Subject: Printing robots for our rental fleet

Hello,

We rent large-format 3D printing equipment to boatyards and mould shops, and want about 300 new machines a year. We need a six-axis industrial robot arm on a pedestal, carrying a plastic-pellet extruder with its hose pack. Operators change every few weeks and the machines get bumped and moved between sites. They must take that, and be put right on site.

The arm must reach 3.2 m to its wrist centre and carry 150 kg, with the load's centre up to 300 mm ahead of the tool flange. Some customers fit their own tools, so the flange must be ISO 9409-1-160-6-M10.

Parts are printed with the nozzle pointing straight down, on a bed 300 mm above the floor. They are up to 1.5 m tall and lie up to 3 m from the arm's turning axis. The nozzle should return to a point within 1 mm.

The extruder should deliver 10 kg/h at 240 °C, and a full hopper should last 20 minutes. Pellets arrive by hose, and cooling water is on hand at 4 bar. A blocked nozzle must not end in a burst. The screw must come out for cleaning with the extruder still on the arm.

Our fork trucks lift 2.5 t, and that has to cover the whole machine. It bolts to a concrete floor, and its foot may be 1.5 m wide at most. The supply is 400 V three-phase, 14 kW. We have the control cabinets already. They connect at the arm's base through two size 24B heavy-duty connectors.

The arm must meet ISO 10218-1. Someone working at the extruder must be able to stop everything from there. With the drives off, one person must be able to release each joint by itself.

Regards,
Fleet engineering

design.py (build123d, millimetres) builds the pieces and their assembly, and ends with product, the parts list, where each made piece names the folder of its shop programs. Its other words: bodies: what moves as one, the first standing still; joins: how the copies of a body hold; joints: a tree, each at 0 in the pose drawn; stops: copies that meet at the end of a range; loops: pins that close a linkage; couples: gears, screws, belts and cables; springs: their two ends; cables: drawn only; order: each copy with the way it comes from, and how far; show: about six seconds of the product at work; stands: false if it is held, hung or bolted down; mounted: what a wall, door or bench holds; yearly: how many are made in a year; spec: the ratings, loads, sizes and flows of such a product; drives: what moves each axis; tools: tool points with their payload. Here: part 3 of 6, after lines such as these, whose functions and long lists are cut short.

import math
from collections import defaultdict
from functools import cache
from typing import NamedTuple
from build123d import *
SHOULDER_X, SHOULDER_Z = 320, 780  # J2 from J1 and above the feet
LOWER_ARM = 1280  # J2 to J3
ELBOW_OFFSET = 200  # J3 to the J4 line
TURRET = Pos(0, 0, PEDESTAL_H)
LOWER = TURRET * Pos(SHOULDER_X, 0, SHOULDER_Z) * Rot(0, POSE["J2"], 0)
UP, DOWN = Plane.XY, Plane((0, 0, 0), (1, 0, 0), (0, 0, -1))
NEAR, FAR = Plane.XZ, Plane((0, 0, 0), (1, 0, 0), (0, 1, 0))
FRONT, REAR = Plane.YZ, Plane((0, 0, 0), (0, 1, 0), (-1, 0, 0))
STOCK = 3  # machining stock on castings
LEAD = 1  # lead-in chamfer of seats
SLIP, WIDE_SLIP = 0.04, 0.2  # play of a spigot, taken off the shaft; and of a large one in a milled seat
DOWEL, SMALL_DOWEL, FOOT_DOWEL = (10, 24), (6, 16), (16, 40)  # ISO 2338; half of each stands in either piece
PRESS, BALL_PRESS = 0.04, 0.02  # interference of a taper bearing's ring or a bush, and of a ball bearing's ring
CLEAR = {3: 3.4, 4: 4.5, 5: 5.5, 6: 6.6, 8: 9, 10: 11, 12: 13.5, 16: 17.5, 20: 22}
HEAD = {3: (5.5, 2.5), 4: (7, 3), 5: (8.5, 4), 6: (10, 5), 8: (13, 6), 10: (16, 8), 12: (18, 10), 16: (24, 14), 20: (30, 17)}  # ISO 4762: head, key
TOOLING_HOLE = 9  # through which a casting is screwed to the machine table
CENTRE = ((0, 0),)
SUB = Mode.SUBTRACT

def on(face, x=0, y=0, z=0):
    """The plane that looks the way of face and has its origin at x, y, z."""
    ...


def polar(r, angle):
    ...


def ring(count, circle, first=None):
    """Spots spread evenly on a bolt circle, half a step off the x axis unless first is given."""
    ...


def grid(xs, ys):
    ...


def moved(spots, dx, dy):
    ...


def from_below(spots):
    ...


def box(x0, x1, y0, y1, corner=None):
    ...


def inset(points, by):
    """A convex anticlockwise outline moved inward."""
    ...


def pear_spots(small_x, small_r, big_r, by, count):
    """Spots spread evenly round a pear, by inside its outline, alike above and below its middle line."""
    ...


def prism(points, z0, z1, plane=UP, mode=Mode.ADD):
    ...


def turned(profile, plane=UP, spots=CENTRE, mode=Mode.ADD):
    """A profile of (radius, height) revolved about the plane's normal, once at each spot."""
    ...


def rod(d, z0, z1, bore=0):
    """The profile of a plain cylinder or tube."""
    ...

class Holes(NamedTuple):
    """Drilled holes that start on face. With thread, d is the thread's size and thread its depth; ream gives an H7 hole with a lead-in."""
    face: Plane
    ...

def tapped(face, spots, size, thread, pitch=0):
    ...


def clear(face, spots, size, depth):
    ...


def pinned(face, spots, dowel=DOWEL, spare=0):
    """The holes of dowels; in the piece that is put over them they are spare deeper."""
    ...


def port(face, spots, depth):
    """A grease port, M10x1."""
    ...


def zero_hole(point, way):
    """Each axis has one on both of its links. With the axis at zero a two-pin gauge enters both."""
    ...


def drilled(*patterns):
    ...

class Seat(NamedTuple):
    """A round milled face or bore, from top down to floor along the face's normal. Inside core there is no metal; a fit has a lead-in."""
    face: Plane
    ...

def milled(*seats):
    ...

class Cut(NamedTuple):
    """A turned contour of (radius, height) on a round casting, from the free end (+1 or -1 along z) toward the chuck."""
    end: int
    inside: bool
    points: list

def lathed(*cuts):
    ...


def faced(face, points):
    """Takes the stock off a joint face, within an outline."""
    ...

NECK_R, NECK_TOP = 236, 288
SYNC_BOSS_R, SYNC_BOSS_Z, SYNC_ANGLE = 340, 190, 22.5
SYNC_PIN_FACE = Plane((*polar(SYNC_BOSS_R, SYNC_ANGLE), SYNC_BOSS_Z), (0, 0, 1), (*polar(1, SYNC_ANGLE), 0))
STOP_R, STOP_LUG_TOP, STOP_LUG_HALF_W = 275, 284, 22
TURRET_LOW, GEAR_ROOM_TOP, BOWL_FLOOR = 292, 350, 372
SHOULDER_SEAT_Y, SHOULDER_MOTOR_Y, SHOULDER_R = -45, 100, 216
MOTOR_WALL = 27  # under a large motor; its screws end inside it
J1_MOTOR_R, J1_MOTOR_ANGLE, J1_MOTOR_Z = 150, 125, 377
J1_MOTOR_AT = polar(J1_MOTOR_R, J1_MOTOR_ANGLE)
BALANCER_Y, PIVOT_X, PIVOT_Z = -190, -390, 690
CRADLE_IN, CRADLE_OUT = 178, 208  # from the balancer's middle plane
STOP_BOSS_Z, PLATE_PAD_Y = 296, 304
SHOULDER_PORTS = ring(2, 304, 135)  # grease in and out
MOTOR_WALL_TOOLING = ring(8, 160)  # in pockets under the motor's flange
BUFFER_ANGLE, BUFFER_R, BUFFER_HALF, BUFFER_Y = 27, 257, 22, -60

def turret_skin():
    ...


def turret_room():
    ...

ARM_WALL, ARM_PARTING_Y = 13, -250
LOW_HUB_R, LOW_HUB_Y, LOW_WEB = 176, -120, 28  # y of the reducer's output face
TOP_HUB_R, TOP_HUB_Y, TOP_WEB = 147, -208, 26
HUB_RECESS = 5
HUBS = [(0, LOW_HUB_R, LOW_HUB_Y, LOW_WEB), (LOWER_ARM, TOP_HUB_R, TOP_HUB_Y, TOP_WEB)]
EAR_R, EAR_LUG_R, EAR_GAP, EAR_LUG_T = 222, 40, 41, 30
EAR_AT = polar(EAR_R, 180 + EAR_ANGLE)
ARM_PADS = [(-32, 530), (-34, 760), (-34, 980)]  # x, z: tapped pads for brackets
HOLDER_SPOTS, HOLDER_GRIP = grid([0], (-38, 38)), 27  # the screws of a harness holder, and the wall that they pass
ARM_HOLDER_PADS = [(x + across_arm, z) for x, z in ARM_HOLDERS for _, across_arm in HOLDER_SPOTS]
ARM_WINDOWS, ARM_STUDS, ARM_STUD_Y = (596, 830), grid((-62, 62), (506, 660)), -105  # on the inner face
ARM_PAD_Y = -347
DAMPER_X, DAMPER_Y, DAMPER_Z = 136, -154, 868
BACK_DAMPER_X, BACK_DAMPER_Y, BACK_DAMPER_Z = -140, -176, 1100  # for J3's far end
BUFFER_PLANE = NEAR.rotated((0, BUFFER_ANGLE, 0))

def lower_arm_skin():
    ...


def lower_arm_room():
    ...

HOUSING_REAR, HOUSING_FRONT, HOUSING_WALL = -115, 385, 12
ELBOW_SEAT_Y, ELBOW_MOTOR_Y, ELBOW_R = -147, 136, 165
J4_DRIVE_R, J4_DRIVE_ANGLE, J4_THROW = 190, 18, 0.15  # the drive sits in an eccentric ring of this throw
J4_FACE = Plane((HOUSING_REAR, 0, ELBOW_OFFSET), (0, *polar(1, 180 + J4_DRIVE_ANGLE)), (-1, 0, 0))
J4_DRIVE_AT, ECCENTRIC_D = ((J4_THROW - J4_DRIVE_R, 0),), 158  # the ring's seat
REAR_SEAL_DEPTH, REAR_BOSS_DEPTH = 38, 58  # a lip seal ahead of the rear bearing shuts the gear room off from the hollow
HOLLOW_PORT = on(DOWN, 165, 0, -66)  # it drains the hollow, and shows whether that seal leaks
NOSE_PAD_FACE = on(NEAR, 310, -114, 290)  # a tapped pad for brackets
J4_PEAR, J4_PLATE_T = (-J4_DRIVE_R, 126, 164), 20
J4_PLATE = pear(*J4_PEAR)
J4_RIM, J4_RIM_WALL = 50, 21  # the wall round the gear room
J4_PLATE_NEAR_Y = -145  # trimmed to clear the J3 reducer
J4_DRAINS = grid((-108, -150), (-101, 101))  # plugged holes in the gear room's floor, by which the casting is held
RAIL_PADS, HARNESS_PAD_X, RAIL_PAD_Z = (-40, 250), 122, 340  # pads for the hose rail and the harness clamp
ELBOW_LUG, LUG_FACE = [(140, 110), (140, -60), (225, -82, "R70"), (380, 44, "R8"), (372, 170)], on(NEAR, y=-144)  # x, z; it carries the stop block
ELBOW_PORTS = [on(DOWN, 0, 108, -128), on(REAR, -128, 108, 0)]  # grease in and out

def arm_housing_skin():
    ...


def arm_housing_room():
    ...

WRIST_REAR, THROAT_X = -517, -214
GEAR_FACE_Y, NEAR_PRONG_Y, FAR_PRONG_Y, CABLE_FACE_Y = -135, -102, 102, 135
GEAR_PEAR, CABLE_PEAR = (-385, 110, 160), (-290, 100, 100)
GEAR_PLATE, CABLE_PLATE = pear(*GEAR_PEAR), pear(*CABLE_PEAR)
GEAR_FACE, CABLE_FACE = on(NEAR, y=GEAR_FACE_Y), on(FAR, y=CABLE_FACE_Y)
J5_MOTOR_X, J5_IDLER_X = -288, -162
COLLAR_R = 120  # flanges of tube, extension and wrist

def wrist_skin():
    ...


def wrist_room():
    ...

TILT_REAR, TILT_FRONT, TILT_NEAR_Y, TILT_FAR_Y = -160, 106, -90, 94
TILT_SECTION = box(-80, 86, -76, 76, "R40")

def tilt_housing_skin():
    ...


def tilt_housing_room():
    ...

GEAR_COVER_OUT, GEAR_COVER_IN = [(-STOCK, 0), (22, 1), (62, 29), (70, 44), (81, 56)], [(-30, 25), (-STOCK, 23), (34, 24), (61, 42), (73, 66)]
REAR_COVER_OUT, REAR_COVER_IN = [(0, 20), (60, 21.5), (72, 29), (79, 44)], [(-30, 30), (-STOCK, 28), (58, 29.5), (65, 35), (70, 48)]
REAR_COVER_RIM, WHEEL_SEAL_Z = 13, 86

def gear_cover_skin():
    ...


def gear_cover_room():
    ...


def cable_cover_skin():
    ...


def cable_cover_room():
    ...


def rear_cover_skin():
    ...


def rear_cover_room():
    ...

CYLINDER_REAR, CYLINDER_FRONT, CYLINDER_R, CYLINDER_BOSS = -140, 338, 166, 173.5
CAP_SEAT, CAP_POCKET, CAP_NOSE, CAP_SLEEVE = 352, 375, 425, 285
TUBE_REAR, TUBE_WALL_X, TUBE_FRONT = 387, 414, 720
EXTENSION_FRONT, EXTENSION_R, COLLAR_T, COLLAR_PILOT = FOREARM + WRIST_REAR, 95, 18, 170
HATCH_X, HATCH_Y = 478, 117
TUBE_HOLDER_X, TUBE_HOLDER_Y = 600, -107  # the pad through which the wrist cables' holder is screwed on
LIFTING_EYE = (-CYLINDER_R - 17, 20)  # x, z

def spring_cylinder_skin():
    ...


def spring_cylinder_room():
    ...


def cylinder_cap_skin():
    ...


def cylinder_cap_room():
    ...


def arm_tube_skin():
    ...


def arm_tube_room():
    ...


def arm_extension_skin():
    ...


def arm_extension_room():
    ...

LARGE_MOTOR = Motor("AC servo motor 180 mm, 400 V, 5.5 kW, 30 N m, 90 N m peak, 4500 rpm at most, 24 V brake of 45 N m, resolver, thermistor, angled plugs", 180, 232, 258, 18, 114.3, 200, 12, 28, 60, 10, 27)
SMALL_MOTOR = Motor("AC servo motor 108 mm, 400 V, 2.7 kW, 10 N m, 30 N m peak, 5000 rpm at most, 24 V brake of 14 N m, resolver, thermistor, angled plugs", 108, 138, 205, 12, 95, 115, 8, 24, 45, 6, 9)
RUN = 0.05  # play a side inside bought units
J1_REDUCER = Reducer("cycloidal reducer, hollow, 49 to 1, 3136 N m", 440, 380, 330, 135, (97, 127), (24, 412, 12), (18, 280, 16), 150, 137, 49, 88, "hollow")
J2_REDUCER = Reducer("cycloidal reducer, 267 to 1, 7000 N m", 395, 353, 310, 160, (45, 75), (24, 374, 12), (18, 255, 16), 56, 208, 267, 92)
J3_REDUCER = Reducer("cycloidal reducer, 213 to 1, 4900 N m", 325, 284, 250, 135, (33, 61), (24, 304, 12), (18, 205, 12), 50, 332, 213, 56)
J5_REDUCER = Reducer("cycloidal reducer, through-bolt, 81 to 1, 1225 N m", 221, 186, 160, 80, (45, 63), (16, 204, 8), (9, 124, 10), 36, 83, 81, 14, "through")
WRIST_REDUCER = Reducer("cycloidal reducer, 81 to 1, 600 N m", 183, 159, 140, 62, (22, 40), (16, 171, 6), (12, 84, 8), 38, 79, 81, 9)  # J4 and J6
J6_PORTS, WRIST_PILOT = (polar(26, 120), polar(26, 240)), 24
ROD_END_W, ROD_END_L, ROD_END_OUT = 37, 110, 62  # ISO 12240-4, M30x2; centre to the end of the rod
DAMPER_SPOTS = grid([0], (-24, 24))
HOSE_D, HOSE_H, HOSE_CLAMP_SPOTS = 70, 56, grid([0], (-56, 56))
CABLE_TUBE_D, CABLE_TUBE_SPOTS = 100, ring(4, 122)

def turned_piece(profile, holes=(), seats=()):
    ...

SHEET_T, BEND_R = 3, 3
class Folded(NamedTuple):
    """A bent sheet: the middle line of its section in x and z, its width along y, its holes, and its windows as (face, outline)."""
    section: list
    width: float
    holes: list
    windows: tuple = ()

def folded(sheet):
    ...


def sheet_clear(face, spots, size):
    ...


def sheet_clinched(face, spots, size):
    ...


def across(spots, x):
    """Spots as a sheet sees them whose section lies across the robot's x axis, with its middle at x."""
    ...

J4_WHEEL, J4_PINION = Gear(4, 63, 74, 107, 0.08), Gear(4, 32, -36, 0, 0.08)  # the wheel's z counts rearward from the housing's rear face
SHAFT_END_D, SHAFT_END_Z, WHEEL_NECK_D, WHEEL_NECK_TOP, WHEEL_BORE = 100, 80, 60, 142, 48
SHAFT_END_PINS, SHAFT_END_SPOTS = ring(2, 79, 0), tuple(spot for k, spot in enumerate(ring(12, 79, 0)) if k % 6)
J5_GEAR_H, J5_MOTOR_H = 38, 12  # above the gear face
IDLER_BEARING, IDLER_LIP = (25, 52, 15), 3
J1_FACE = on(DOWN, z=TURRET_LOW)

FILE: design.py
J1_MOTOR_FACE = on(UP, *J1_MOTOR_AT, J1_MOTOR_Z).rotated((0, 0, J1_MOTOR_ANGLE))
SHOULDER_FACE, SHOULDER_MOTOR_FACE = on(NEAR, SHOULDER_X, SHOULDER_SEAT_Y, SHOULDER_Z), on(FAR, SHOULDER_X, SHOULDER_MOTOR_Y, SHOULDER_Z)
CHEEKS = [on(NEAR, PIVOT_X, BALANCER_Y - CRADLE_OUT, PIVOT_Z), on(FAR, PIVOT_X, BALANCER_Y + CRADLE_OUT, PIVOT_Z)]
TUBE_SEAL = (CABLE_TUBE_D, 120, 12)
TUBE_SEAL_Z = BOWL_FLOOR - 13
PIVOT_D, PIVOT_SPOTS = 40, ring(4, 72)
J1_PORTS, BOWL_CLAMP_AT = (polar(130, 215), polar(150, 250), polar(105, 285), polar(115, 315)), (50, -165)
STOP_PIN_D, STOP_PIN_SHANK, STOP_PIN_PRESS = 30, 50, 0.05


def motor_seats(face, motor, wall, core, relief=STOCK):
    return [Seat(face, motor.corner + 12, relief, 0, core), Seat(face, motor.spigot, 0, -wall, core, fit=True)]


def motor_holes(face, motor):
    return Holes(face, motor.spots, motor.screw, 20.5, 17.5)


TURRET_UNDER = [Seat(J1_FACE, 2 * NECK_R + 4, STOCK, 0, 374), Seat(J1_FACE, J1_REDUCER.body_d, 0, -10, 374, fit=True)]
TURRET_OVER = [*motor_seats(J1_MOTOR_FACE, LARGE_MOTOR, 28, 100, 26), Seat(on(UP, z=TUBE_SEAL_Z), TUBE_SEAL[1], J1_MOTOR_Z - TUBE_SEAL_Z, 0, 104, fit=True)]
TURRET_NEAR = [Seat(SHOULDER_FACE, 2 * SHOULDER_R, STOCK, 0, 347), Seat(SHOULDER_FACE, J2_REDUCER.body_d, 0, -14, 347, fit=True)]
TURRET_FAR = motor_seats(SHOULDER_MOTOR_FACE, LARGE_MOTOR, MOTOR_WALL + 1, 108)
TURRET_TOOLING = [Holes(SHOULDER_MOTOR_FACE.offset(-6), MOTOR_WALL_TOOLING, TOOLING_HOLE, MOTOR_WALL - 2), port(on(UP, z=BOWL_FLOOR), J1_PORTS, 26)]

TURRET_HOLES = [tapped(J1_FACE, J1_REDUCER.case_spots, 12, 25), motor_holes(J1_MOTOR_FACE, LARGE_MOTOR), tapped(SHOULDER_FACE, J2_REDUCER.case_spots, 12, 25), motor_holes(SHOULDER_MOTOR_FACE, LARGE_MOTOR),
                port(SHOULDER_MOTOR_FACE.offset(-4), SHOULDER_PORTS, 46), Holes(on(DOWN, STOP_R, 0, STOP_BOSS_Z), CENTRE, STOP_PIN_D, STOP_PIN_SHANK + 4, ream=True),
                tapped(on(UP, *BOWL_CLAMP_AT, BOWL_FLOOR), HOLDER_SPOTS, 6, 12),
                *(Holes(cheek, CENTRE, PIVOT_D, CRADLE_OUT - CRADLE_IN + 2, ream=True) for cheek in CHEEKS), *(tapped(cheek, PIVOT_SPOTS, 10, 21) for cheek in CHEEKS),
                pinned(J1_FACE, J1_REDUCER.case_pins), pinned(SHOULDER_FACE, J2_REDUCER.case_pins),
                zero_hole((*polar(NECK_R + 0.2, SYNC_ANGLE), TURRET_LOW + 14), SYNC_PIN_FACE.z_dir), zero_hole((SHOULDER_X + SHOULDER_R - 2.5, -28, SHOULDER_Z), FRONT.z_dir)]


@cache
def make_turret():
    with BuildPart() as turret:
        add(turret_skin())
        add(turret_room(), mode=SUB)
        milled(*TURRET_UNDER, *TURRET_OVER, *TURRET_NEAR, *TURRET_FAR)
        drilled(*TURRET_TOOLING, *TURRET_HOLES)
    return turret.part


# At J1's peak torque the pin takes 28 kN, 28 from its root: 300 MPa. The controller brakes before it; a crash at speed bends the pin, which is then renewed.
STOP_PIN_PROFILE = [(0, -44), (19, -44, "C2"), (19, 0), ((STOP_PIN_D + STOP_PIN_PRESS) / 2, 0), ((STOP_PIN_D + STOP_PIN_PRESS) / 2, STOP_PIN_SHANK - 2), (STOP_PIN_D / 2 - 0.6, STOP_PIN_SHANK), (0, STOP_PIN_SHANK)]


@cache
def make_stop_pin():
    return turned_piece(STOP_PIN_PROFILE)


CAP_SPOTS, CAP_PILOT = ring(12, 320), 296
PIVOT_SEAT, ROD_SEAT = 44, 50  # H7, for wrapped bushes to ISO 3547, which bring their own oversize and run on f7 shafts
PIVOT_BUSH, ROD_BUSH = (PIVOT_D + 0.03, PIVOT_SEAT + PRESS, 20), (45.04, ROD_SEAT + PRESS, 40)
RETAINER_D, RETAINER_BORE, RETAINER_SPOTS = 92, 47, ring(4, 74)
CYLINDER_CUTS = [Cut(1, False, [(142, CYLINDER_FRONT), (CYLINDER_R + 9, CYLINDER_FRONT)]),
                 Cut(1, True, [(CAP_PILOT / 2 + LEAD, CYLINDER_FRONT), (CAP_PILOT / 2, CYLINDER_FRONT - LEAD), (CAP_PILOT / 2, CYLINDER_FRONT - 10), (143, CYLINDER_FRONT - 10)])]
CYLINDER_SEATS = [[Seat(side.offset(CYLINDER_BOSS), 92, STOCK, 0), Seat(side.offset(CYLINDER_BOSS), PIVOT_SEAT, 0, -26, fit=True)] for side in (NEAR, FAR)]
CYLINDER_HOLES = [tapped(on(UP, z=CYLINDER_FRONT), CAP_SPOTS, 10, 20), Holes(on(NEAR, y=-9), (LIFTING_EYE,), 14, 19)]
CAP_CUTS = [Cut(-1, False, [(CAP_PILOT / 2 - 1, CYLINDER_FRONT - 8), ((CAP_PILOT - WIDE_SLIP) / 2, CYLINDER_FRONT - 7), ((CAP_PILOT - WIDE_SLIP) / 2, CYLINDER_FRONT), (CYLINDER_R + 9, CYLINDER_FRONT)]),
            Cut(-1, True, [(ROD_SEAT / 2 + LEAD, CAP_SLEEVE), (ROD_SEAT / 2, CAP_SLEEVE + LEAD), (ROD_SEAT / 2, CAP_NOSE + 1)])]
CAP_HOLES = [clear(on(UP, z=CYLINDER_FRONT + 20), CAP_SPOTS, 10, 21), tapped(on(UP, z=CAP_NOSE), RETAINER_SPOTS, 5, 11)]


def round_casting(skin, room, cuts, holes, seats=()):
    with BuildPart() as part:
        add(skin)
        add(room, mode=SUB)
        lathed(*cuts)
        milled(*seats)
        drilled(*holes)
    return part.part


@cache
def make_spring_cylinder():
    return round_casting(spring_cylinder_skin(), spring_cylinder_room(), CYLINDER_CUTS, CYLINDER_HOLES, sum(CYLINDER_SEATS, []))


@cache
def make_cylinder_cap():
    return round_casting(cylinder_cap_skin(), cylinder_cap_room(), CAP_CUTS, CAP_HOLES)


@cache
def make_bush_retainer():
    return turned_piece(rod(RETAINER_D, 0, SHEET_T, RETAINER_BORE), [sheet_clear(on(UP, z=SHEET_T), RETAINER_SPOTS, 5)])


EAR_PIN = (LOWER * Pos(EAR_AT[0], BALANCER_Y, EAR_AT[1])).position
PIVOT = (TURRET * Pos(PIVOT_X, BALANCER_Y, PIVOT_Z)).position
BALANCER_L = (EAR_PIN - PIVOT).length
BALANCER = Pos(PIVOT) * Rot(0, -math.degrees(math.asin((EAR_PIN - PIVOT).Z / BALANCER_L)), 0)
ROD_D, ROD_L, SPRING_PLATE_T = 44.93, 530, 20  # with its chrome the rod is 45 f7
ROD_REAR = BALANCER_L - ROD_END_OUT - ROD_L
ROD_PROFILE = [(0, 0), (ROD_D / 2, 0, "C1"), (ROD_D / 2, ROD_L, "C1.5"), (0, ROD_L)]
ROD_HOLES = [tapped(DOWN, CENTRE, 20, 36), tapped(on(UP, z=ROD_L), CENTRE, 30, 52, 2)]


class Spring(NamedTuple):
    """It stands on a step of the spring plate, which centres the next larger one, and ends on the cap."""
    wire: float
    outer: float
    coils: float
    preload: float
    step: float
    end: float

    @property
    def fitted(self):
        return self.end - ROD_REAR - self.step

    @property
    def free(self):
        return round(self.fitted + self.preload)

    @property
    def pilot(self):
        return self.outer / 2 - self.wire - 1


# Four nested springs of shot-peened, preset 54SiCr6 with ground ends, 4 apart and 88 N/mm together. With the arm upright they give 15 kN; at 30, 45 and 85 degrees 2800, 4400 and 7850 N m,
# at the last with 36 kN and 735 MPa in the wire. A press draws the cap down on them
SPRING_GRADE = "54SiCr6, hardened and tempered to 1750 MPa"
SPRINGS = {"Outer spring": Spring(24, 270, 5.5, 175, -2, CAP_SEAT), "Middle spring": Spring(19, 214, 7, 180, 6, CAP_SEAT),
           "Inner spring": Spring(15, 168, 10, 225, 12, CAP_POCKET), "Core spring": Spring(12, 130, 13, 145, 18, CAP_POCKET)}
SPRING_PLATE_PROFILE = [(CLEAR[20] / 2, -SPRING_PLATE_T), (60, -SPRING_PLATE_T), (141, -16), (141, SPRINGS["Outer spring"].step, "C1"),
                        *(point for k, spring in enumerate(SPRINGS.values(), 1) for point in ((spring.pilot, spring.step), (spring.pilot, 6 * k, "C1"))),
                        (ROD_D / 2 + 0.085, 6 * len(SPRINGS), "C1"), (ROD_D / 2 + 0.085, 0), (CLEAR[20] / 2, 0)]
PIVOT_PIN_PROFILE = [(0, -54), (PIVOT_D / 2 - 0.015, -54, "C1.5"), (PIVOT_D / 2 - 0.015, 0), (48, 0), (48, 12, "C2"), (0, 12)]
PIVOT_PIN_HOLES = [clear(on(UP, z=12), PIVOT_SPOTS, 10, 13)]
EAR_PIN_D, EAR_PIN_SPOTS, EAR_SPAN = 30, ring(2, 48, 90), EAR_GAP + 2 * EAR_LUG_T
EAR_PIN_PROFILE = [(0, -EAR_SPAN), (EAR_PIN_D / 2 - 0.015, -EAR_SPAN, "C1.5"), (EAR_PIN_D / 2 - 0.015, 0), (33, 0), (33, 8, "C1"), (0, 8)]
EAR_PIN_HOLES = [clear(on(UP, z=8), EAR_PIN_SPOTS, 8, 9)]


@cache
def make_balancer_rod():
    return turned_piece(ROD_PROFILE, ROD_HOLES)


def coil(spring):
    return turned_piece(rod(spring.outer, 0, spring.fitted, spring.outer - 2 * spring.wire))


@cache
def make_outer_spring():
    return coil(SPRINGS["Outer spring"])


@cache
def make_middle_spring():
    return coil(SPRINGS["Middle spring"])


@cache
def make_inner_spring():
    return coil(SPRINGS["Inner spring"])


@cache
def make_core_spring():
    return coil(SPRINGS["Core spring"])


@cache
def make_spring_plate():
    return turned_piece(SPRING_PLATE_PROFILE)


@cache
def make_pivot_pin():
    return turned_piece(PIVOT_PIN_PROFILE, PIVOT_PIN_HOLES)


@cache
def make_ear_pin():
    return turned_piece(EAR_PIN_PROFILE, EAR_PIN_HOLES)


# ---------------------------------------------------------------- lower arm
EAR_FACE = on(NEAR, EAR_AT[0], BALANCER_Y - EAR_SPAN / 2, EAR_AT[1])
DAMPER_FACES = [on(FRONT, DAMPER_X, DAMPER_Y, DAMPER_Z), on(REAR, BACK_DAMPER_X, BACK_DAMPER_Y, BACK_DAMPER_Z),
                *(Plane(BUFFER_PLANE.from_local_coords((side * BUFFER_HALF, BUFFER_R, -BUFFER_Y)), BUFFER_PLANE.y_dir, BUFFER_PLANE.x_dir * side) for side in (1, -1))]
HUB_REDUCERS = list(zip(HUBS, (J2_REDUCER, J3_REDUCER)))
HUB_SEATS = [on(NEAR, 0, y - web, z) for z, _, y, web in HUBS]
ARM_FAR = [seat for (z, r, y, _), unit in HUB_REDUCERS
           for seat in (Seat(on(FAR, 0, y + HUB_RECESS, z), 2 * r, STOCK, 0, unit.face_d - 10), Seat(on(FAR, 0, y, z), unit.face_d, HUB_RECESS, 0, 2 * r - 138, fit=True))]
ARM_NEAR = [Seat(face, unit.face_ring[1] + HEAD[unit.face_ring[2]][0] + 4, STOCK, 0, 2 * hub[1] - 138) for face, (hub, unit) in zip(HUB_SEATS, HUB_REDUCERS)]
ARM_TOOLING = [Holes(on(FAR, 0, y - 6, z), ring(6, 2 * r - 184), TOOLING_HOLE, web - 10) for z, r, y, web in HUBS]
ARM_HOLES = [*(clear(face, unit.face_spots, unit.face_ring[2], hub[3] + 1) for face, (hub, unit) in zip(HUB_SEATS, HUB_REDUCERS)), Holes(EAR_FACE, CENTRE, EAR_PIN_D, EAR_SPAN + 2, ream=True),
             tapped(EAR_FACE, EAR_PIN_SPOTS, 8, 15), *(tapped(face, DAMPER_SPOTS, 8, 14) for face in DAMPER_FACES), tapped(on(NEAR, y=ARM_PAD_Y), ARM_PADS, 10, 11),
             clear(on(NEAR, y=ARM_PAD_Y), ARM_HOLDER_PADS, 6, HOLDER_GRIP + 1), tapped(on(FAR, y=ARM_STUD_Y), tuple((x, -z) for x, z in ARM_STUDS), 6, 9),
             *(pinned(on(FAR, 0, y, z), unit.face_pins) for (z, _, y, _), unit in HUB_REDUCERS), *(tapped(on(FRONT, r, ARM_PARTING_Y, z + 4), grid((-9, 9), [0]), 6, 7) for z, r, _, _ in HUBS[1:]),
             zero_hole((LOW_HUB_R - 2.6, LOW_HUB_Y - 10, 0), FRONT.z_dir), zero_hole((1.8 - TOP_HUB_R, TOP_HUB_Y - 10, LOWER_ARM), REAR.z_dir)]


@cache
def make_lower_arm():
    with BuildPart() as arm:
        add(lower_arm_skin())
        add(lower_arm_room(), mode=SUB)
        milled(*ARM_FAR, *ARM_NEAR)
        drilled(*ARM_TOOLING, *ARM_HOLES)
    return arm.part


# ---------------------------------------------------------------- arm housing and forearm
ELBOW_FACE, ELBOW_MOTOR_FACE = on(NEAR, y=ELBOW_SEAT_Y), on(FAR, y=ELBOW_MOTOR_Y)
NOSE_FACE, RIM_FACE = on(FRONT, HOUSING_FRONT, 0, ELBOW_OFFSET), J4_FACE.offset(J4_RIM)
FRONT_BEARING, FRONT_BEARING_X, FRONT_SEAL = (120, 180, 38), 325, (150, 180, 13)  # 32024, packed with stiff grease
REAR_BEARING, REAR_BEARING_DEPTH, REAR_SEAL = (SHAFT_END_D, 150, 32), 34, (SHAFT_END_D, 130, 12)  # 32020, in the gears' grease
CARTRIDGE_PILOT, CARTRIDGE_SEAT, CARTRIDGE_MOTOR = 150, 72, 87  # from the reducer's output face
REAR_COVER_PINS = ((0, J4_PEAR[2] - 10), (J4_PEAR[0] - J4_PEAR[1] + 10, 0))  # they centre the seal
REAR_COVER_SPOTS = tuple(s for s in pear_spots(*J4_PEAR, 10, 16) if Vector(s).dot(Vector(polar(1, J4_DRIVE_ANGLE))) < -J4_PLATE_NEAR_Y - 9)
POST_SPOTS = grid([-3], (-36, 36))
STOP_BLOCK = [(270, 87, "R14"), (446, 31.5, "R5"), (446, 62, "R12"), (356, 156, "R14"), (322, 156, "R14"), (270, 112, "R14")]  # x, z: its toe stands out beyond the lug, to meet the damper at 72.5 degrees
STOP_BLOCK_T, STOP_BLOCK_SPOTS = 20, ((296, 103), (346, 88), (340, 132))
STOP_BLOCK_HOLES = clear(on(UP, z=STOP_BLOCK_T), STOP_BLOCK_SPOTS, 16, STOP_BLOCK_T + 1)
HOUSING_NEAR = [Seat(ELBOW_FACE, 2 * ELBOW_R + 2, STOCK, 0, 278), Seat(ELBOW_FACE, J3_REDUCER.body_d, 0, -14, 278, fit=True)]
HOUSING_FAR = motor_seats(ELBOW_MOTOR_FACE, LARGE_MOTOR, MOTOR_WALL + 1, 108)
HOUSING_NOSE = [Seat(NOSE_FACE, 258, STOCK, 0, 164), Seat(NOSE_FACE, FRONT_BEARING[1] - PRESS, 0, FRONT_BEARING_X - HOUSING_FRONT, 164, fit=True)]
HOUSING_BACK = [Seat(J4_FACE, REAR_BEARING[1] + 10, STOCK, 0, 136), Seat(J4_FACE, WRIST_REDUCER.flange_d + 6, STOCK, 0, 144, J4_DRIVE_AT),
                Seat(J4_FACE, REAR_BEARING[1] - PRESS, 0, -REAR_BEARING_DEPTH, 136, fit=True), Seat(J4_FACE, ECCENTRIC_D, 0, -J4_PLATE_T - 1, ECCENTRIC_D - 2 * STOCK, J4_DRIVE_AT, True),
                Seat(J4_FACE.offset(-REAR_SEAL_DEPTH), REAR_SEAL[1], 0, -REAR_SEAL[2], 124, fit=True)]
LOCK_FACE = Plane(J4_FACE.from_local_coords((J4_PEAR[0] - J4_PEAR[1], 0, -J4_PLATE_T / 2)), J4_FACE.z_dir, -J4_FACE.x_dir)  # on the plate's far edge, for the ring's set screw
LOCK_REACH, LOCK_SCREW_L = J4_PEAR[1] + J4_THROW - ECCENTRIC_D / 2, 16
HOUSING_TOOLING = [Holes(ELBOW_MOTOR_FACE.offset(-6), MOTOR_WALL_TOOLING, TOOLING_HOLE, MOTOR_WALL - 2), port(J4_FACE.offset(STOCK), J4_DRAINS, J4_PLATE_T + STOCK + 1)]
HOUSING_HOLES = [tapped(ELBOW_FACE, J3_REDUCER.case_spots, 12, 25), motor_holes(ELBOW_MOTOR_FACE, LARGE_MOTOR), tapped(RIM_FACE, REAR_COVER_SPOTS, 8, 18), tapped(J4_FACE, moved(WRIST_REDUCER.case_spots, *J4_DRIVE_AT[0]), 6, 13),
                 tapped(on(UP, z=RAIL_PAD_Z), tuple(s for x in RAIL_PADS for s in moved(POST_SPOTS, x, 0)), 6, 11), tapped(on(UP, HARNESS_PAD_X, 0, RAIL_PAD_Z).rotated((0, 0, 90)), HOLDER_SPOTS, 6, 12),
                 tapped(LUG_FACE, STOP_BLOCK_SPOTS, 16, 24), *(port(face, CENTRE, 26) for face in ELBOW_PORTS), pinned(ELBOW_FACE, J3_REDUCER.case_pins), pinned(RIM_FACE, REAR_COVER_PINS, SMALL_DOWEL),
                 clear(LOCK_FACE, CENTRE, 6, LOCK_REACH - LOCK_SCREW_L), tapped(LOCK_FACE.offset(LOCK_SCREW_L - LOCK_REACH), CENTRE, 6, LOCK_SCREW_L + 2),
                 port(HOLLOW_PORT, CENTRE, 26), tapped(NOSE_PAD_FACE, grid((-12, 12), (-15, 15)), 6, 9),
                 zero_hole((-ELBOW_R - 0.3, ELBOW_SEAT_Y + 17, 0), REAR.z_dir), zero_hole((HOUSING_FRONT - 12, 0, ELBOW_OFFSET + 127), UP.z_dir)]


@cache
def make_arm_housing():
    with BuildPart() as housing:
        add(arm_housing_skin())
        add(arm_housing_room(), mode=SUB)
        faced(RIM_FACE, inset(J4_PLATE, -2))
        milled(*HOUSING_NEAR, *HOUSING_FAR, *HOUSING_NOSE, *HOUSING_BACK)
        drilled(*HOUSING_TOOLING, *HOUSING_HOLES)
    return housing.part


@cache
def make_stop_block():
    with BuildPart() as block:
        prism(STOP_BLOCK, 0, STOP_BLOCK_T)
        drilled(STOP_BLOCK_HOLES)
    return block.part


WHEEL_SEAL = (WHEEL_NECK_D, 80, 8)
REAR_COVER_PORTS = ((-J4_DRIVE_R, 50), (-J4_DRIVE_R, -50))
REAR_COVER_SEATS = [Seat(on(UP, z=WHEEL_SEAL_Z), WHEEL_SEAL[1], 0, -WHEEL_SEAL[2], 68, fit=True)]
REAR_COVER_HOLES = [clear(on(UP, z=REAR_COVER_RIM), REAR_COVER_SPOTS, 8, REAR_COVER_RIM + 1), port(on(UP, z=REAR_COVER_OUT[-1][0]), REAR_COVER_PORTS, 15),
                    Holes(DOWN, from_below(REAR_COVER_PINS), SMALL_DOWEL[0], REAR_COVER_RIM + 2, ream=True)]


def cover_piece(skin, room, plate, seats, holes):
    with BuildPart() as cover:
        add(skin)
        add(room, mode=SUB)
        prism(inset(plate, -2), -STOCK - 1, 0, mode=SUB)
        milled(*seats)
        drilled(*holes)
    return cover.part


@cache
def make_rear_cover():
    return cover_piece(rear_cover_skin(), rear_cover_room(), J4_PLATE, REAR_COVER_SEATS, REAR_COVER_HOLES)


SHAFT_REAR, SHAFT_FRONT, SHAFT_BORE, SHAFT_FRONT_SPOTS = HOUSING_REAR - SHAFT_END_Z, 392, 56, ring(12, 100)
SHAFT_SHOULDER = FRONT_BEARING_X + FRONT_BEARING[2]
ARM_SHAFT_PROFILE = [(SHAFT_BORE / 2, SHAFT_REAR), (SHAFT_END_D / 2 - 0.01, SHAFT_REAR, "C1"), (SHAFT_END_D / 2 - 0.01, HOUSING_REAR + REAR_BOSS_DEPTH), (52, HOUSING_REAR + REAR_BOSS_DEPTH + 5), (52, FRONT_BEARING_X - 20), (FRONT_BEARING[0] / 2 - 1, FRONT_BEARING_X - 5),
                     ((FRONT_BEARING[0] + PRESS) / 2, FRONT_BEARING_X - 2), ((FRONT_BEARING[0] + PRESS) / 2, SHAFT_SHOULDER), (FRONT_SEAL[0] / 2 - 0.02, SHAFT_SHOULDER, "C1.5"), (FRONT_SEAL[0] / 2 - 0.02, SHAFT_FRONT, "C1"), (SHAFT_BORE / 2, SHAFT_FRONT)]
SHAFT_FRONT_PIN = ((66, 0),)
ARM_SHAFT_HOLES = [tapped(on(DOWN, z=SHAFT_REAR), SHAFT_END_SPOTS, 10, 21), tapped(on(UP, z=SHAFT_FRONT), SHAFT_FRONT_SPOTS, 12, 22), pinned(on(DOWN, z=SHAFT_REAR), SHAFT_END_PINS), pinned(on(UP, z=SHAFT_FRONT), SHAFT_FRONT_PIN)]
# The taper bearings are preloaded by shims between spacer and wheel. The gap, 1 +- 0.5, is measured with the bearings seated, and the pack is picked 0.04 thicker, in steps of 0.05
SHIM_GAP, BEARING_PRELOAD = 1, 0.04
SPACER_FROM, SPACER_TO = REAR_BEARING[2] - REAR_BEARING_DEPTH, J4_WHEEL.z0 - SHIM_GAP
SPACER_PROFILE = box(SHAFT_END_D / 2 + 0.05, 57, SPACER_FROM, SPACER_TO, "C0.5")
MOTOR_FLANGE_PROFILE = [(WRIST_REDUCER.body_d / 2, WRIST_REDUCER.flange[1], "C1"), (WRIST_REDUCER.flange_d / 2, WRIST_REDUCER.flange[1], "C0.5"), (WRIST_REDUCER.flange_d / 2, CARTRIDGE_SEAT, "C0.5"),
                        ((CARTRIDGE_PILOT - SLIP) / 2, CARTRIDGE_SEAT), ((CARTRIDGE_PILOT - SLIP) / 2, CARTRIDGE_MOTOR, "C1"), (SMALL_MOTOR.spigot / 2, CARTRIDGE_MOTOR, "C1"), (SMALL_MOTOR.spigot / 2, WRIST_REDUCER.length + 1),
                        (WRIST_REDUCER.body_d / 2, WRIST_REDUCER.length + 1)]
# Fresh grease goes in beside the motor, and drives the old through the reducer and out by the plugs of the rear cover or of the tool flange
MOTOR_FLANGE_PORTS = ring(2, 124, 90)
MOTOR_FLANGE_HOLES = [clear(on(DOWN, z=WRIST_REDUCER.flange[1]), WRIST_REDUCER.case_spots, 6, 33), tapped(on(UP, z=CARTRIDGE_MOTOR), SMALL_MOTOR.spots, 8, 15),
                      port(on(UP, z=CARTRIDGE_MOTOR), MOTOR_FLANGE_PORTS, CARTRIDGE_MOTOR - WRIST_REDUCER.length)]
# The eccentric ring is turned by a pin in the holes of its lip, beside the motor, while the drive's screws are slack; their holes allow twice its throw
ECCENTRIC_L, ECCENTRIC_LIP, ECCENTRIC_LIP_BORE, ECCENTRIC_OUT = 20, 5, 140, ECCENTRIC_D - 0.02
ECCENTRIC_HOLES = Holes(DOWN, ring(12, 149, 0), 4, 3)
ECCENTRIC_ROUGH, ECCENTRIC_RELIEF = CARTRIDGE_PILOT - 0.5, (CARTRIDGE_PILOT + 1, ECCENTRIC_LIP, ECCENTRIC_LIP + 2)
ECCENTRIC_PROFILE = [(ECCENTRIC_LIP_BORE / 2, 0, "C0.5"), (ECCENTRIC_OUT / 2, 0, "C1"), (ECCENTRIC_OUT / 2, ECCENTRIC_L, "C0.5"), (ECCENTRIC_ROUGH / 2, ECCENTRIC_L, "C1"),
                     (ECCENTRIC_ROUGH / 2, ECCENTRIC_LIP), (ECCENTRIC_LIP_BORE / 2, ECCENTRIC_LIP)]


@cache
def make_arm_shaft():
    return turned_piece(ARM_SHAFT_PROFILE, ARM_SHAFT_HOLES)


@cache
def make_bearing_spacer():
    return turned_piece(SPACER_PROFILE)


@cache
def make_motor_flange():
    return turned_piece(MOTOR_FLANGE_PROFILE, MOTOR_FLANGE_HOLES)


@cache
def make_eccentric_ring():
    with BuildPart() as part:
        turned(ECCENTRIC_PROFILE)
        turned(rod(CARTRIDGE_PILOT, ECCENTRIC_LIP, ECCENTRIC_L), spots=[(J4_THROW, 0)], mode=SUB)
        turned(rod(*ECCENTRIC_RELIEF), mode=SUB)
        drilled(ECCENTRIC_HOLES)
    return part.part


COLLAR_SPOTS, COLLAR_PIN = ring(12, 214), ((107, 0),)
SEAT_W = 5  # the screws' seats behind wall and collars are cut with a blade
TUBE_SCREW_SEAT = (122, TUBE_WALL_X, TUBE_WALL_X + SEAT_W)  # diameter, from, to
COLLAR_SCREW_SEATS = [(196, TUBE_FRONT + COLLAR_T, TUBE_FRONT + COLLAR_T + SEAT_W), (196, EXTENSION_FRONT - COLLAR_T - SEAT_W, EXTENSION_FRONT - COLLAR_T)]
HATCH_FACE, HATCH_SPOTS, HATCH_PLAN = on(NEAR, 0, -HATCH_Y, HATCH_X + 4), grid((-38, 38), (-44, 44)), box(-50, 50, -56, 56, "R16")


def recess(end, z, d, deep, inner):
    return Cut(end, True, [(d / 2 + LEAD, z), (d / 2, z - end * LEAD), (d / 2, z - end * deep), (inner / 2 - 2, z - end * deep)])


def spigot(end, z):
    r = (COLLAR_PILOT - WIDE_SLIP) / 2
    return Cut(end, False, [(r - LEAD, z + end * 5), (r, z + end * (5 - LEAD)), (r, z), (COLLAR_R + 3, z)])


ARM_TUBE_CUTS = [Cut(-1, False, [(FRONT_SEAL[0] / 2 - 3, TUBE_REAR), (COLLAR_R + 1, TUBE_REAR)]), recess(-1, TUBE_REAR, FRONT_SEAL[0], SHAFT_FRONT - TUBE_REAR, 60),
                 Cut(1, False, [(80, TUBE_FRONT), (COLLAR_R + 3, TUBE_FRONT)]), recess(1, TUBE_FRONT, COLLAR_PILOT, 7, 164)]
ARM_TUBE_HOLES = [clear(on(DOWN, z=SHAFT_FRONT), SHAFT_FRONT_SPOTS, 12, TUBE_WALL_X - SHAFT_FRONT + 1), tapped(on(UP, z=TUBE_FRONT), COLLAR_SPOTS, 10, 19.5), tapped(HATCH_FACE, HATCH_SPOTS, 6, 11),
                  clear(on(NEAR, 0, TUBE_HOLDER_Y, TUBE_HOLDER_X), tuple((y, x) for x, y in HOLDER_SPOTS), 6, HOLDER_GRIP + 1),
                  pinned(on(DOWN, z=SHAFT_FRONT), SHAFT_FRONT_PIN, spare=2), pinned(on(UP, z=TUBE_FRONT), COLLAR_PIN), zero_hole((-118, 0, TUBE_REAR + 12), REAR.z_dir)]
EXTENSION_CUTS = [spigot(-1, TUBE_FRONT), spigot(1, EXTENSION_FRONT)]
EXTENSION_HOLES = [clear(on(DOWN, z=TUBE_FRONT), COLLAR_SPOTS, 10, COLLAR_T + 0.1), clear(on(UP, z=EXTENSION_FRONT), COLLAR_SPOTS, 10, COLLAR_T + 0.1),
                   *(Holes(face, COLLAR_PIN, DOWEL[0], COLLAR_T + 2, ream=True) for face in (on(DOWN, z=TUBE_FRONT), on(UP, z=EXTENSION_FRONT)))]


@cache
def make_arm_tube():
    with BuildPart() as tube:
        add(round_casting(arm_tube_skin(), arm_tube_room(), ARM_TUBE_CUTS, ARM_TUBE_HOLES))
        turned(rod(*TUBE_SCREW_SEAT), mode=SUB)
    return tube.part


@cache
def make_arm_extension():
    with BuildPart() as extension:
        add(round_casting(arm_extension_skin(), arm_extension_room(), EXTENSION_CUTS, EXTENSION_HOLES))
        for d, low, high in COLLAR_SCREW_SEATS:
            turned(rod(2 * COLLAR_R + 2, low, high, d), mode=SUB)
    return extension.part


def flat_cover(plan, spots, size):
    with BuildPart() as cover:
        prism(plan, 0, SHEET_T)
        drilled(sheet_clear(on(UP, z=SHEET_T), spots, size))
    return cover.part


@cache
def make_tube_hatch():
    return flat_cover(HATCH_PLAN, HATCH_SPOTS, 6)


# ---------------------------------------------------------------- wrist
COLLAR_FACE, WRIST_PIN = on(REAR, WRIST_REAR), tuple((y, x) for x, y in COLLAR_PIN)
GEAR_COVER_SPOTS, GEAR_COVER_SEAT = pear_spots(*GEAR_PEAR, 12, 28), 19
CABLE_COVER_SPOTS, CABLE_COVER_SEAT = pear_spots(*CABLE_PEAR, 10, 12), 12
J5_FLANGE_SPOTS, J5_FLANGE_T, J5_FLANGE_BOSS = ring(6, 165), 25, 35
SUPPORT_BEARING, SUPPORT_BEARING_Y = (80, 110, 16), 112  # 61916
SUPPORT_FLOAT = 2  # the reducer locates J5; this bearing's outer ring slides in its H7 seat, clear of the floor
IDLER_PILOT, IDLER_PILOT_L = 20, 6

WRIST_NEAR = [Seat(GEAR_FACE, J5_REDUCER.body_d, 0, GEAR_FACE_Y - NEAR_PRONG_Y - 1, 180, fit=True), Seat(GEAR_FACE, CARTRIDGE_PILOT, 0, -10, 144, ((J5_MOTOR_X, 0),), True),
              Seat(GEAR_FACE, IDLER_PILOT, 0, -IDLER_PILOT_L, spots=((J5_IDLER_X, 0),), fit=True)]
WRIST_FAR = [Seat(CABLE_FACE, SUPPORT_BEARING[1] + 0.01, 0, SUPPORT_BEARING_Y - SUPPORT_FLOAT - CABLE_FACE_Y, 100, fit=True)]
WRIST_BACK = [Seat(COLLAR_FACE, 2 * COLLAR_R + 4, STOCK, 0, 144), Seat(COLLAR_FACE, COLLAR_PILOT, 0, -7, 144, fit=True)]
WRIST_HOLES = [tapped(GEAR_FACE, GEAR_COVER_SPOTS, 8, 18), tapped(GEAR_FACE, J5_REDUCER.case_spots, 8, 20), tapped(GEAR_FACE, moved(J5_FLANGE_SPOTS, J5_MOTOR_X, 0), 6, 17),
               Holes(GEAR_FACE.offset(-IDLER_PILOT_L), ((J5_IDLER_X, 0),), 10, 21.5, 18), tapped(CABLE_FACE, CABLE_COVER_SPOTS, 6, 15), tapped(COLLAR_FACE, COLLAR_SPOTS, 10, 19.5),
               pinned(COLLAR_FACE, WRIST_PIN), zero_hole((0, FAR_PRONG_Y + 9, CABLE_PEAR[2]), UP.z_dir)]


@cache
def make_wrist_housing():
    with BuildPart() as housing:
        add(wrist_skin())
        add(wrist_room(), mode=SUB)
        faced(GEAR_FACE, inset(GEAR_PLATE, -2))
        faced(CABLE_FACE, inset(CABLE_PLATE, -2))
        milled(*WRIST_NEAR, *WRIST_FAR, *WRIST_BACK)
        drilled(*WRIST_HOLES)
    return housing.part


GEAR_COVER_PORTS = ((-92, 52), (-228, -38))
GEAR_COVER_SEATS = [Seat(on(UP, z=GEAR_COVER_SEAT), 16, 36, 0, spots=GEAR_COVER_SPOTS)]
GEAR_COVER_HOLES = [clear(on(UP, z=GEAR_COVER_SEAT), GEAR_COVER_SPOTS, 8, GEAR_COVER_SEAT + 1), port(on(UP, z=GEAR_COVER_OUT[-1][0]), GEAR_COVER_PORTS, 15),
                    *(Holes(on(UP, x, 0, GEAR_COVER_OUT[-1][0] + 3), ring(3, 42, 90), 4, 4) for x in (J5_IDLER_X, J5_MOTOR_X)),  # blind holes in the two small bosses
                    Holes(on(UP, z=GEAR_COVER_OUT[-1][0]), from_below(GEAR_COVER_PORTS[:1]), 8, 2)]  # and one beside the badge ring
CABLE_COVER_SEATS = [Seat(on(UP, z=CABLE_COVER_SEAT), 12, 22, 0, spots=CABLE_COVER_SPOTS)]
CABLE_COVER_HOLES = [clear(on(UP, z=CABLE_COVER_SEAT), CABLE_COVER_SPOTS, 6, CABLE_COVER_SEAT + 1)]


@cache
def make_gear_cover():
    return cover_piece(gear_cover_skin(), gear_cover_room(), GEAR_PLATE, GEAR_COVER_SEATS, GEAR_COVER_HOLES)


@cache
def make_cable_cover():
    return cover_piece(cable_cover_skin(), cable_cover_room(), CABLE_PLATE, CABLE_COVER_SEATS, CABLE_COVER_HOLES)


J5_FLANGE_PROFILE = [(71, -7), ((CARTRIDGE_PILOT - WIDE_SLIP) / 2, -7, "C1"), ((CARTRIDGE_PILOT - WIDE_SLIP) / 2, 0), (90, 0, "C0.5"), (90, J5_FLANGE_T, "C1"), (70, J5_FLANGE_T), (70, J5_FLANGE_BOSS, "C1"), (SMALL_MOTOR.spigot / 2, J5_FLANGE_BOSS, "C0.5"),
                     (SMALL_MOTOR.spigot / 2, J5_MOTOR_H, "C1"), (71, J5_MOTOR_H)]
J5_FLANGE_HOLES = [clear(on(UP, z=J5_FLANGE_T), J5_FLANGE_SPOTS, 6, J5_FLANGE_T + 1), tapped(on(DOWN, z=J5_MOTOR_H), SMALL_MOTOR.spots, 8, 15)]
IDLER_TOP = J5_GEAR_H + IDLER_LIP + IDLER_BEARING[2]
IDLER_PIN_PROFILE = [(CLEAR[10] / 2, 1 - IDLER_PILOT_L), ((IDLER_PILOT - 0.02) / 2, 1 - IDLER_PILOT_L, "C1"), ((IDLER_PILOT - 0.02) / 2, 0), (30, 0, "C0.5"), (30, 10), (16, 28), (16, J5_GEAR_H + IDLER_LIP), (IDLER_BEARING[0] / 2, J5_GEAR_H + IDLER_LIP),
                     (IDLER_BEARING[0] / 2, IDLER_TOP, "C1"), (CLEAR[10] / 2, IDLER_TOP)]
TRUNNION_PILOT, TRUNNION_SPOTS, TRUNNION_TOP = 50, ring(6, 65), 134
TRUNNION_PROFILE = [(20, TILT_FAR_Y - 7, "C2"), ((TRUNNION_PILOT - SLIP) / 2, TILT_FAR_Y - 7, "C1"), ((TRUNNION_PILOT - SLIP) / 2, TILT_FAR_Y), ((SUPPORT_BEARING[0] + BALL_PRESS) / 2, TILT_FAR_Y, "C1"),
                    ((SUPPORT_BEARING[0] + BALL_PRESS) / 2, SUPPORT_BEARING_Y + SUPPORT_BEARING[2]), (44, SUPPORT_BEARING_Y + SUPPORT_BEARING[2]), (44, TRUNNION_TOP, "C1"), (20, TRUNNION_TOP, "C3")]
TRUNNION_HOLES = [clear(on(UP, z=TRUNNION_TOP), TRUNNION_SPOTS, 8, TRUNNION_TOP - TILT_FAR_Y + 0.1)]
GROMMET, GROMMET_Y = (30, 40.4, 20), TILT_FAR_Y + 2  # it grips the J6 cables in the trunnion; their holes are drawn as one


@cache
def make_j5_motor_flange():
    return turned_piece(J5_FLANGE_PROFILE, J5_FLANGE_HOLES)


@cache
def make_idler_pin():
    return turned_piece(IDLER_PIN_PROFILE)


@cache
def make_trunnion():
    return turned_piece(TRUNNION_PROFILE, TRUNNION_HOLES)


TILT_NEAR_FACE, TILT_FAR_FACE, TILT_FRONT_FACE, TILT_REAR_FACE = on(NEAR, y=TILT_NEAR_Y), on(FAR, y=TILT_FAR_Y), on(FRONT, TILT_FRONT), on(REAR, TILT_REAR)
TILT_COVER_SPOTS = ((-71, -32), (-71, 32), (5, -69), (5, 69), (79, -32), (79, 32))
TILT_NEAR = [Seat(TILT_NEAR_FACE.offset(HUB_RECESS), 176, STOCK, 0, J5_REDUCER.face_d - 10), Seat(TILT_NEAR_FACE, J5_REDUCER.face_d, HUB_RECESS, 0, fit=True)]
TILT_FAR = [Seat(TILT_FAR_FACE, 110, STOCK, 0, 42), Seat(TILT_FAR_FACE, TRUNNION_PILOT, 0, -8, 42, fit=True)]
TILT_NOSE = [Seat(TILT_FRONT_FACE, 187, STOCK, 0, 144), Seat(TILT_FRONT_FACE, CARTRIDGE_PILOT, 0, -17, 144, fit=True)]
TILT_HOLES = [tapped(TILT_NEAR_FACE, J5_REDUCER.face_spots, 10, 20.5), Holes(TILT_FAR_FACE, TRUNNION_SPOTS, 8, 24, 17), tapped(TILT_FRONT_FACE, WRIST_REDUCER.case_spots, 6, 17), tapped(TILT_REAR_FACE, TILT_COVER_SPOTS, 5, 11),
              pinned(TILT_NEAR_FACE, J5_REDUCER.face_pins), zero_hole((0, 30, TILT_SECTION[2][1]), UP.z_dir), zero_hole((TILT_FRONT - 10, 0, 91.5), UP.z_dir)]
TILT_COVER_PLAN = inset(TILT_SECTION, 0.5)


@cache
def make_tilt_housing():
    with BuildPart() as housing:
        add(tilt_housing_skin())
        add(tilt_housing_room(), mode=SUB)
        faced(TILT_REAR_FACE, inset(TILT_SECTION, -2))
        milled(*TILT_NEAR, *TILT_FAR, *TILT_NOSE)
        drilled(*TILT_HOLES)
    return housing.part


@cache
def make_tilt_cover():
    return flat_cover(TILT_COVER_PLAN, TILT_COVER_SPOTS, 5)


# The tool face is ISO 9409-1-160-6-M10. The heads of screws and grease plugs are sunk into the floor of its recess
TOOL_FLANGE_T, TOOL_RECESS, TOOL_RECESS_DEPTH, TOOL_SPOTS, TOOL_PIN = 22, 100, 8, ring(6, 160, 90), ((80, 0),)
TOOL_SCREW_SINK, TOOL_PLUG_SINK = 8, 4
TOOL_FLANGE_PROFILE = [(0, -TOOL_FLANGE_T), (WRIST_REDUCER.face_d / 2, -TOOL_FLANGE_T), (WRIST_REDUCER.face_d / 2, -TOOL_FLANGE_T - 4, "C1"), (100, -TOOL_FLANGE_T - 4, "C1"), (100, 0, "C1.5"), (TOOL_RECESS / 2, 0, "C1"),
                       (TOOL_RECESS / 2, -TOOL_RECESS_DEPTH), (0, -TOOL_RECESS_DEPTH)]
TOOL_SCREW_FACE, TOOL_PLUG_FACE = (on(UP, z=-TOOL_RECESS_DEPTH - sink) for sink in (TOOL_SCREW_SINK, TOOL_PLUG_SINK))
TOOL_FLANGE_SEATS = [Seat(TOOL_SCREW_FACE, 14, TOOL_SCREW_SINK, 0, spots=WRIST_REDUCER.face_spots), Seat(TOOL_PLUG_FACE, 15, TOOL_PLUG_SINK, 0, spots=J6_PORTS)]
TOOL_FLANGE_HOLES = [clear(TOOL_SCREW_FACE, WRIST_REDUCER.face_spots, 8, 8), Holes(UP, TOOL_SPOTS, 10, 33, 29), Holes(UP, TOOL_PIN, 10, 14, ream=True), zero_hole((-100, 0, -13), REAR.z_dir),
                     port(TOOL_PLUG_FACE, J6_PORTS, 14)]


@cache
def make_tool_flange():
    return turned_piece(TOOL_FLANGE_PROFILE, TOOL_FLANGE_HOLES, TOOL_FLANGE_SEATS)


# ---------------------------------------------------------------- hose rail
RAIL_Z, RAIL_PITCH, RAIL_REAR, RAIL_FRONT, RAIL_HALF, RAIL_SIDE = 398, 4, -240, 785, 76, 26
RAIL_MIDDLE, RAIL_FRAME = (RAIL_REAR + RAIL_FRONT) / 2, Pos(0, 0, RAIL_Z) * Rot(0, -RAIL_PITCH, 0)
HOSE_COUPLING_X, HOSE_CLAMPS_X = -195, (345, 565, 660, 755)
# The retractor: the coupling rides on a slide, and a spring round the hose pushes it back. As the wrist turns, the hose pack is drawn out through the first holder.
HOSE_STROKE = 360
GUIDE_ROD_D, GUIDE_RODS, GUIDE_HALF, GUIDE_T, GUIDE_H, GUIDE_SCREWS_Y = 12, grid((-46, 46), [18]), 70, 20, 28, (-62, 62)
SLIDE_REAR, SLIDE_FRONT, SLIDE_LOW, SLIDE_TOP = HOSE_COUPLING_X - 18, HOSE_COUPLING_X + 52, 7, 30
GUIDE_REAR, GUIDE_FRONT = SLIDE_REAR - GUIDE_T, HOSE_CLAMPS_X[0] - 27
GUIDE_SPOTS, COUPLING_SPOTS = grid((GUIDE_REAR + 6, GUIDE_FRONT - 14), GUIDE_SCREWS_Y), grid([HOSE_COUPLING_X], GUIDE_SCREWS_Y)
SLIDE_HOLES = tapped(on(UP, z=SLIDE_TOP), COUPLING_SPOTS, 6, 13)
COUPLING_FRONT, SPRING_SEAT_X, SIGNAL_EYE = HOSE_COUPLING_X + 30, GUIDE_FRONT - 8, (60, 52)
HOSE_SPRING_WIRE, HOSE_SPRING_D, HOSE_SPRING_COILS, HOSE_SPRING_FREE = 5, 86, 14, 600  # 0.86 N/mm: 105 N at rest, 415 N and 740 MPa drawn out, 36 short of solid
POST_W, POST_FOOT, POST_TOP = 108, 24, 48


def post_corner(x):
    """Where the web of the post on the pad at x meets the middle of its top flange."""
    slope = math.radians(RAIL_PITCH)
    return x + POST_FOOT, RAIL_Z + (x + POST_FOOT) * math.tan(slope) - SHEET_T / 2 / math.cos(slope)


def post_top_spots(x):
    """The screws between post and rail, in the rail's frame."""
    return grid([post_corner(x)[0] / math.cos(math.radians(RAIL_PITCH)) + POST_TOP - 18], (-36, 36))


def rail_post(x):
    foot, corner = RAIL_PAD_Z + SHEET_T / 2, post_corner(x)
    return Folded([(x - POST_FOOT + 4, foot), (x + POST_FOOT, foot), corner, *moved([corner], *polar(POST_TOP, RAIL_PITCH))], POST_W,
                  [sheet_clear(on(UP, z=RAIL_PAD_Z + SHEET_T), moved(POST_SPOTS, x, 0), 6), sheet_clinched(Plane(RAIL_FRAME), post_top_spots(x), 6)])


REAR_POST, FRONT_POST = (rail_post(x) for x in RAIL_PADS)
RAIL_POST_SPOTS = [spot for x in RAIL_PADS for spot in post_top_spots(x)]
RAIL_CLAMP_SPOTS = [spot for x in HOSE_CLAMPS_X for spot in moved(HOSE_CLAMP_SPOTS, x, 0)]
RAIL_NUT_SPOTS = [*GUIDE_SPOTS, *RAIL_CLAMP_SPOTS]
HOSE_RAIL = Folded([(-RAIL_HALF, RAIL_SIDE), (-RAIL_HALF, SHEET_T / 2), (RAIL_HALF, SHEET_T / 2), (RAIL_HALF, RAIL_SIDE)], RAIL_FRONT - RAIL_REAR,
                   [sheet_clear(on(UP, z=SHEET_T), across(RAIL_POST_SPOTS, RAIL_MIDDLE), 6), sheet_clinched(on(UP, z=SHEET_T), across(RAIL_NUT_SPOTS, RAIL_MIDDLE), 6)])


@cache
def make_rear_post():
    return folded(REAR_POST)


@cache
def make_front_post():
    return folded(FRONT_POST)


@cache
def make_hose_rail():
    return folded(HOSE_RAIL)


@cache
def make_edge_guard():
    """It keeps the sliding hose off the rail's edge."""
    with BuildPart() as guard:
        prism([(-5, -12, None), (5, -12, None), (5, 4, "R4.5"), (-5, 4, "R4.5")], HOSE_CLAMPS_X[0] + 30, RAIL_FRONT, FRONT)
        prism(box(-SHEET_T / 2, SHEET_T / 2, -12, 0), RAIL_REAR, RAIL_FRONT, FRONT, SUB)
    return guard.part


@cache
def make_retractor_guide():
    """Two rods with stop collars between two blocks. The front block bridges the post's screws, seats the spring and has an eye for the signal cable."""
    with BuildPart() as guide:
        for x in (GUIDE_REAR, GUIDE_FRONT - GUIDE_T):
            prism(box(-GUIDE_HALF, GUIDE_HALF, 0, GUIDE_H), x, x + GUIDE_T, FRONT)
        turned(rod(HOSE_SPRING_D + 3, GUIDE_REAR, SPRING_SEAT_X), on(FRONT, z=HOSE_H), mode=SUB)
        turned(rod(HOSE_SPRING_D + 10, SPRING_SEAT_X, GUIDE_FRONT), on(FRONT, z=HOSE_H))
        prism([(30, GUIDE_H), (GUIDE_HALF, GUIDE_H), (GUIDE_HALF, SIGNAL_EYE[1] + 12, "R8"), (30, SIGNAL_EYE[1] + 12)], SPRING_SEAT_X, GUIDE_FRONT, FRONT)
        turned(rod(HOSE_D + 4, SPRING_SEAT_X, GUIDE_FRONT), on(FRONT, z=HOSE_H), mode=SUB)
        turned(rod(14, SPRING_SEAT_X, GUIDE_FRONT), FRONT, [SIGNAL_EYE], SUB)
        prism(box(-44, 44, 0, SLIDE_LOW), GUIDE_FRONT - GUIDE_T, GUIDE_FRONT, FRONT, SUB)
        turned(rod(GUIDE_ROD_D, SLIDE_REAR, GUIDE_FRONT - GUIDE_T), FRONT, GUIDE_RODS)
        turned(rod(GUIDE_ROD_D + 8, SLIDE_FRONT + HOSE_STROKE, SLIDE_FRONT + HOSE_STROKE + 12), FRONT, GUIDE_RODS)
        drilled(clear(on(UP, z=GUIDE_H), GUIDE_SPOTS, 6, GUIDE_H + 1))
    return guide.part


@cache
def make_retractor_slide():
    with BuildPart() as slide:
        prism(box(-GUIDE_HALF, GUIDE_HALF, SLIDE_LOW, SLIDE_TOP, "C1"), SLIDE_REAR, SLIDE_FRONT, FRONT)
        turned(rod(HOSE_SPRING_D + 3, SLIDE_REAR, SLIDE_FRONT), on(FRONT, z=HOSE_H), mode=SUB)
        turned(rod(GUIDE_ROD_D + 2 * RUN, SLIDE_REAR, SLIDE_FRONT), FRONT, GUIDE_RODS, SUB)
        drilled(SLIDE_HOLES)
    return slide.part


@cache
def make_retractor_spring():
    """Its ends are ground; their closed turns are drawn as flat rings."""
    wire, long = HOSE_SPRING_WIRE, SPRING_SEAT_X - COUPLING_FRONT
    with BuildPart() as spring:
        with BuildLine() as coils:
            Helix((long - 1.2 * wire) / HOSE_SPRING_COILS, long - 1.2 * wire, (HOSE_SPRING_D - wire) / 2, center=(0, 0, 0.6 * wire))
        with BuildSketch(Plane(coils.line @ 0, z_dir=coils.line % 0)):
            Circle(wire / 2)
        sweep(path=coils.line, is_frenet=True)
        for z in (0, long - 0.8 * wire):
            turned(rod(HOSE_SPRING_D + 0.6, z, z + 0.8 * wire, HOSE_SPRING_D - 2 * wire - 0.6))
    return spring.part


@cache
def make_hose_coupling():
    """Where pellets, water, air and power are coupled to the hose pack from behind, and the signal cable at its side."""
    with BuildPart() as block:
        prism(box(HOSE_COUPLING_X - 16, COUPLING_FRONT, -GUIDE_HALF, GUIDE_HALF, "R4"), SLIDE_TOP, SLIDE_TOP + 10)
        prism([(-44, HOSE_H - 44, "R43.5"), (44, HOSE_H - 44, "R43.5"), (44, HOSE_H + 44, "R20"), (-44, HOSE_H + 44, "R20")], HOSE_COUPLING_X - 30, COUPLING_FRONT, FRONT)
        prism(box(30, GUIDE_HALF, SLIDE_TOP + 2, SIGNAL_EYE[1] + 12, "R6"), COUPLING_FRONT - 20, COUPLING_FRONT, FRONT)
        turned([(0, -95), (17, -95, "C2"), (17, -50), (22, -50), (22, -30), (0, -30)], on(FRONT, HOSE_COUPLING_X, 0, HOSE_H - 14))
        drilled(clear(on(UP, z=SLIDE_TOP + 10), COUPLING_SPOTS, 6, 11))
    return block.part
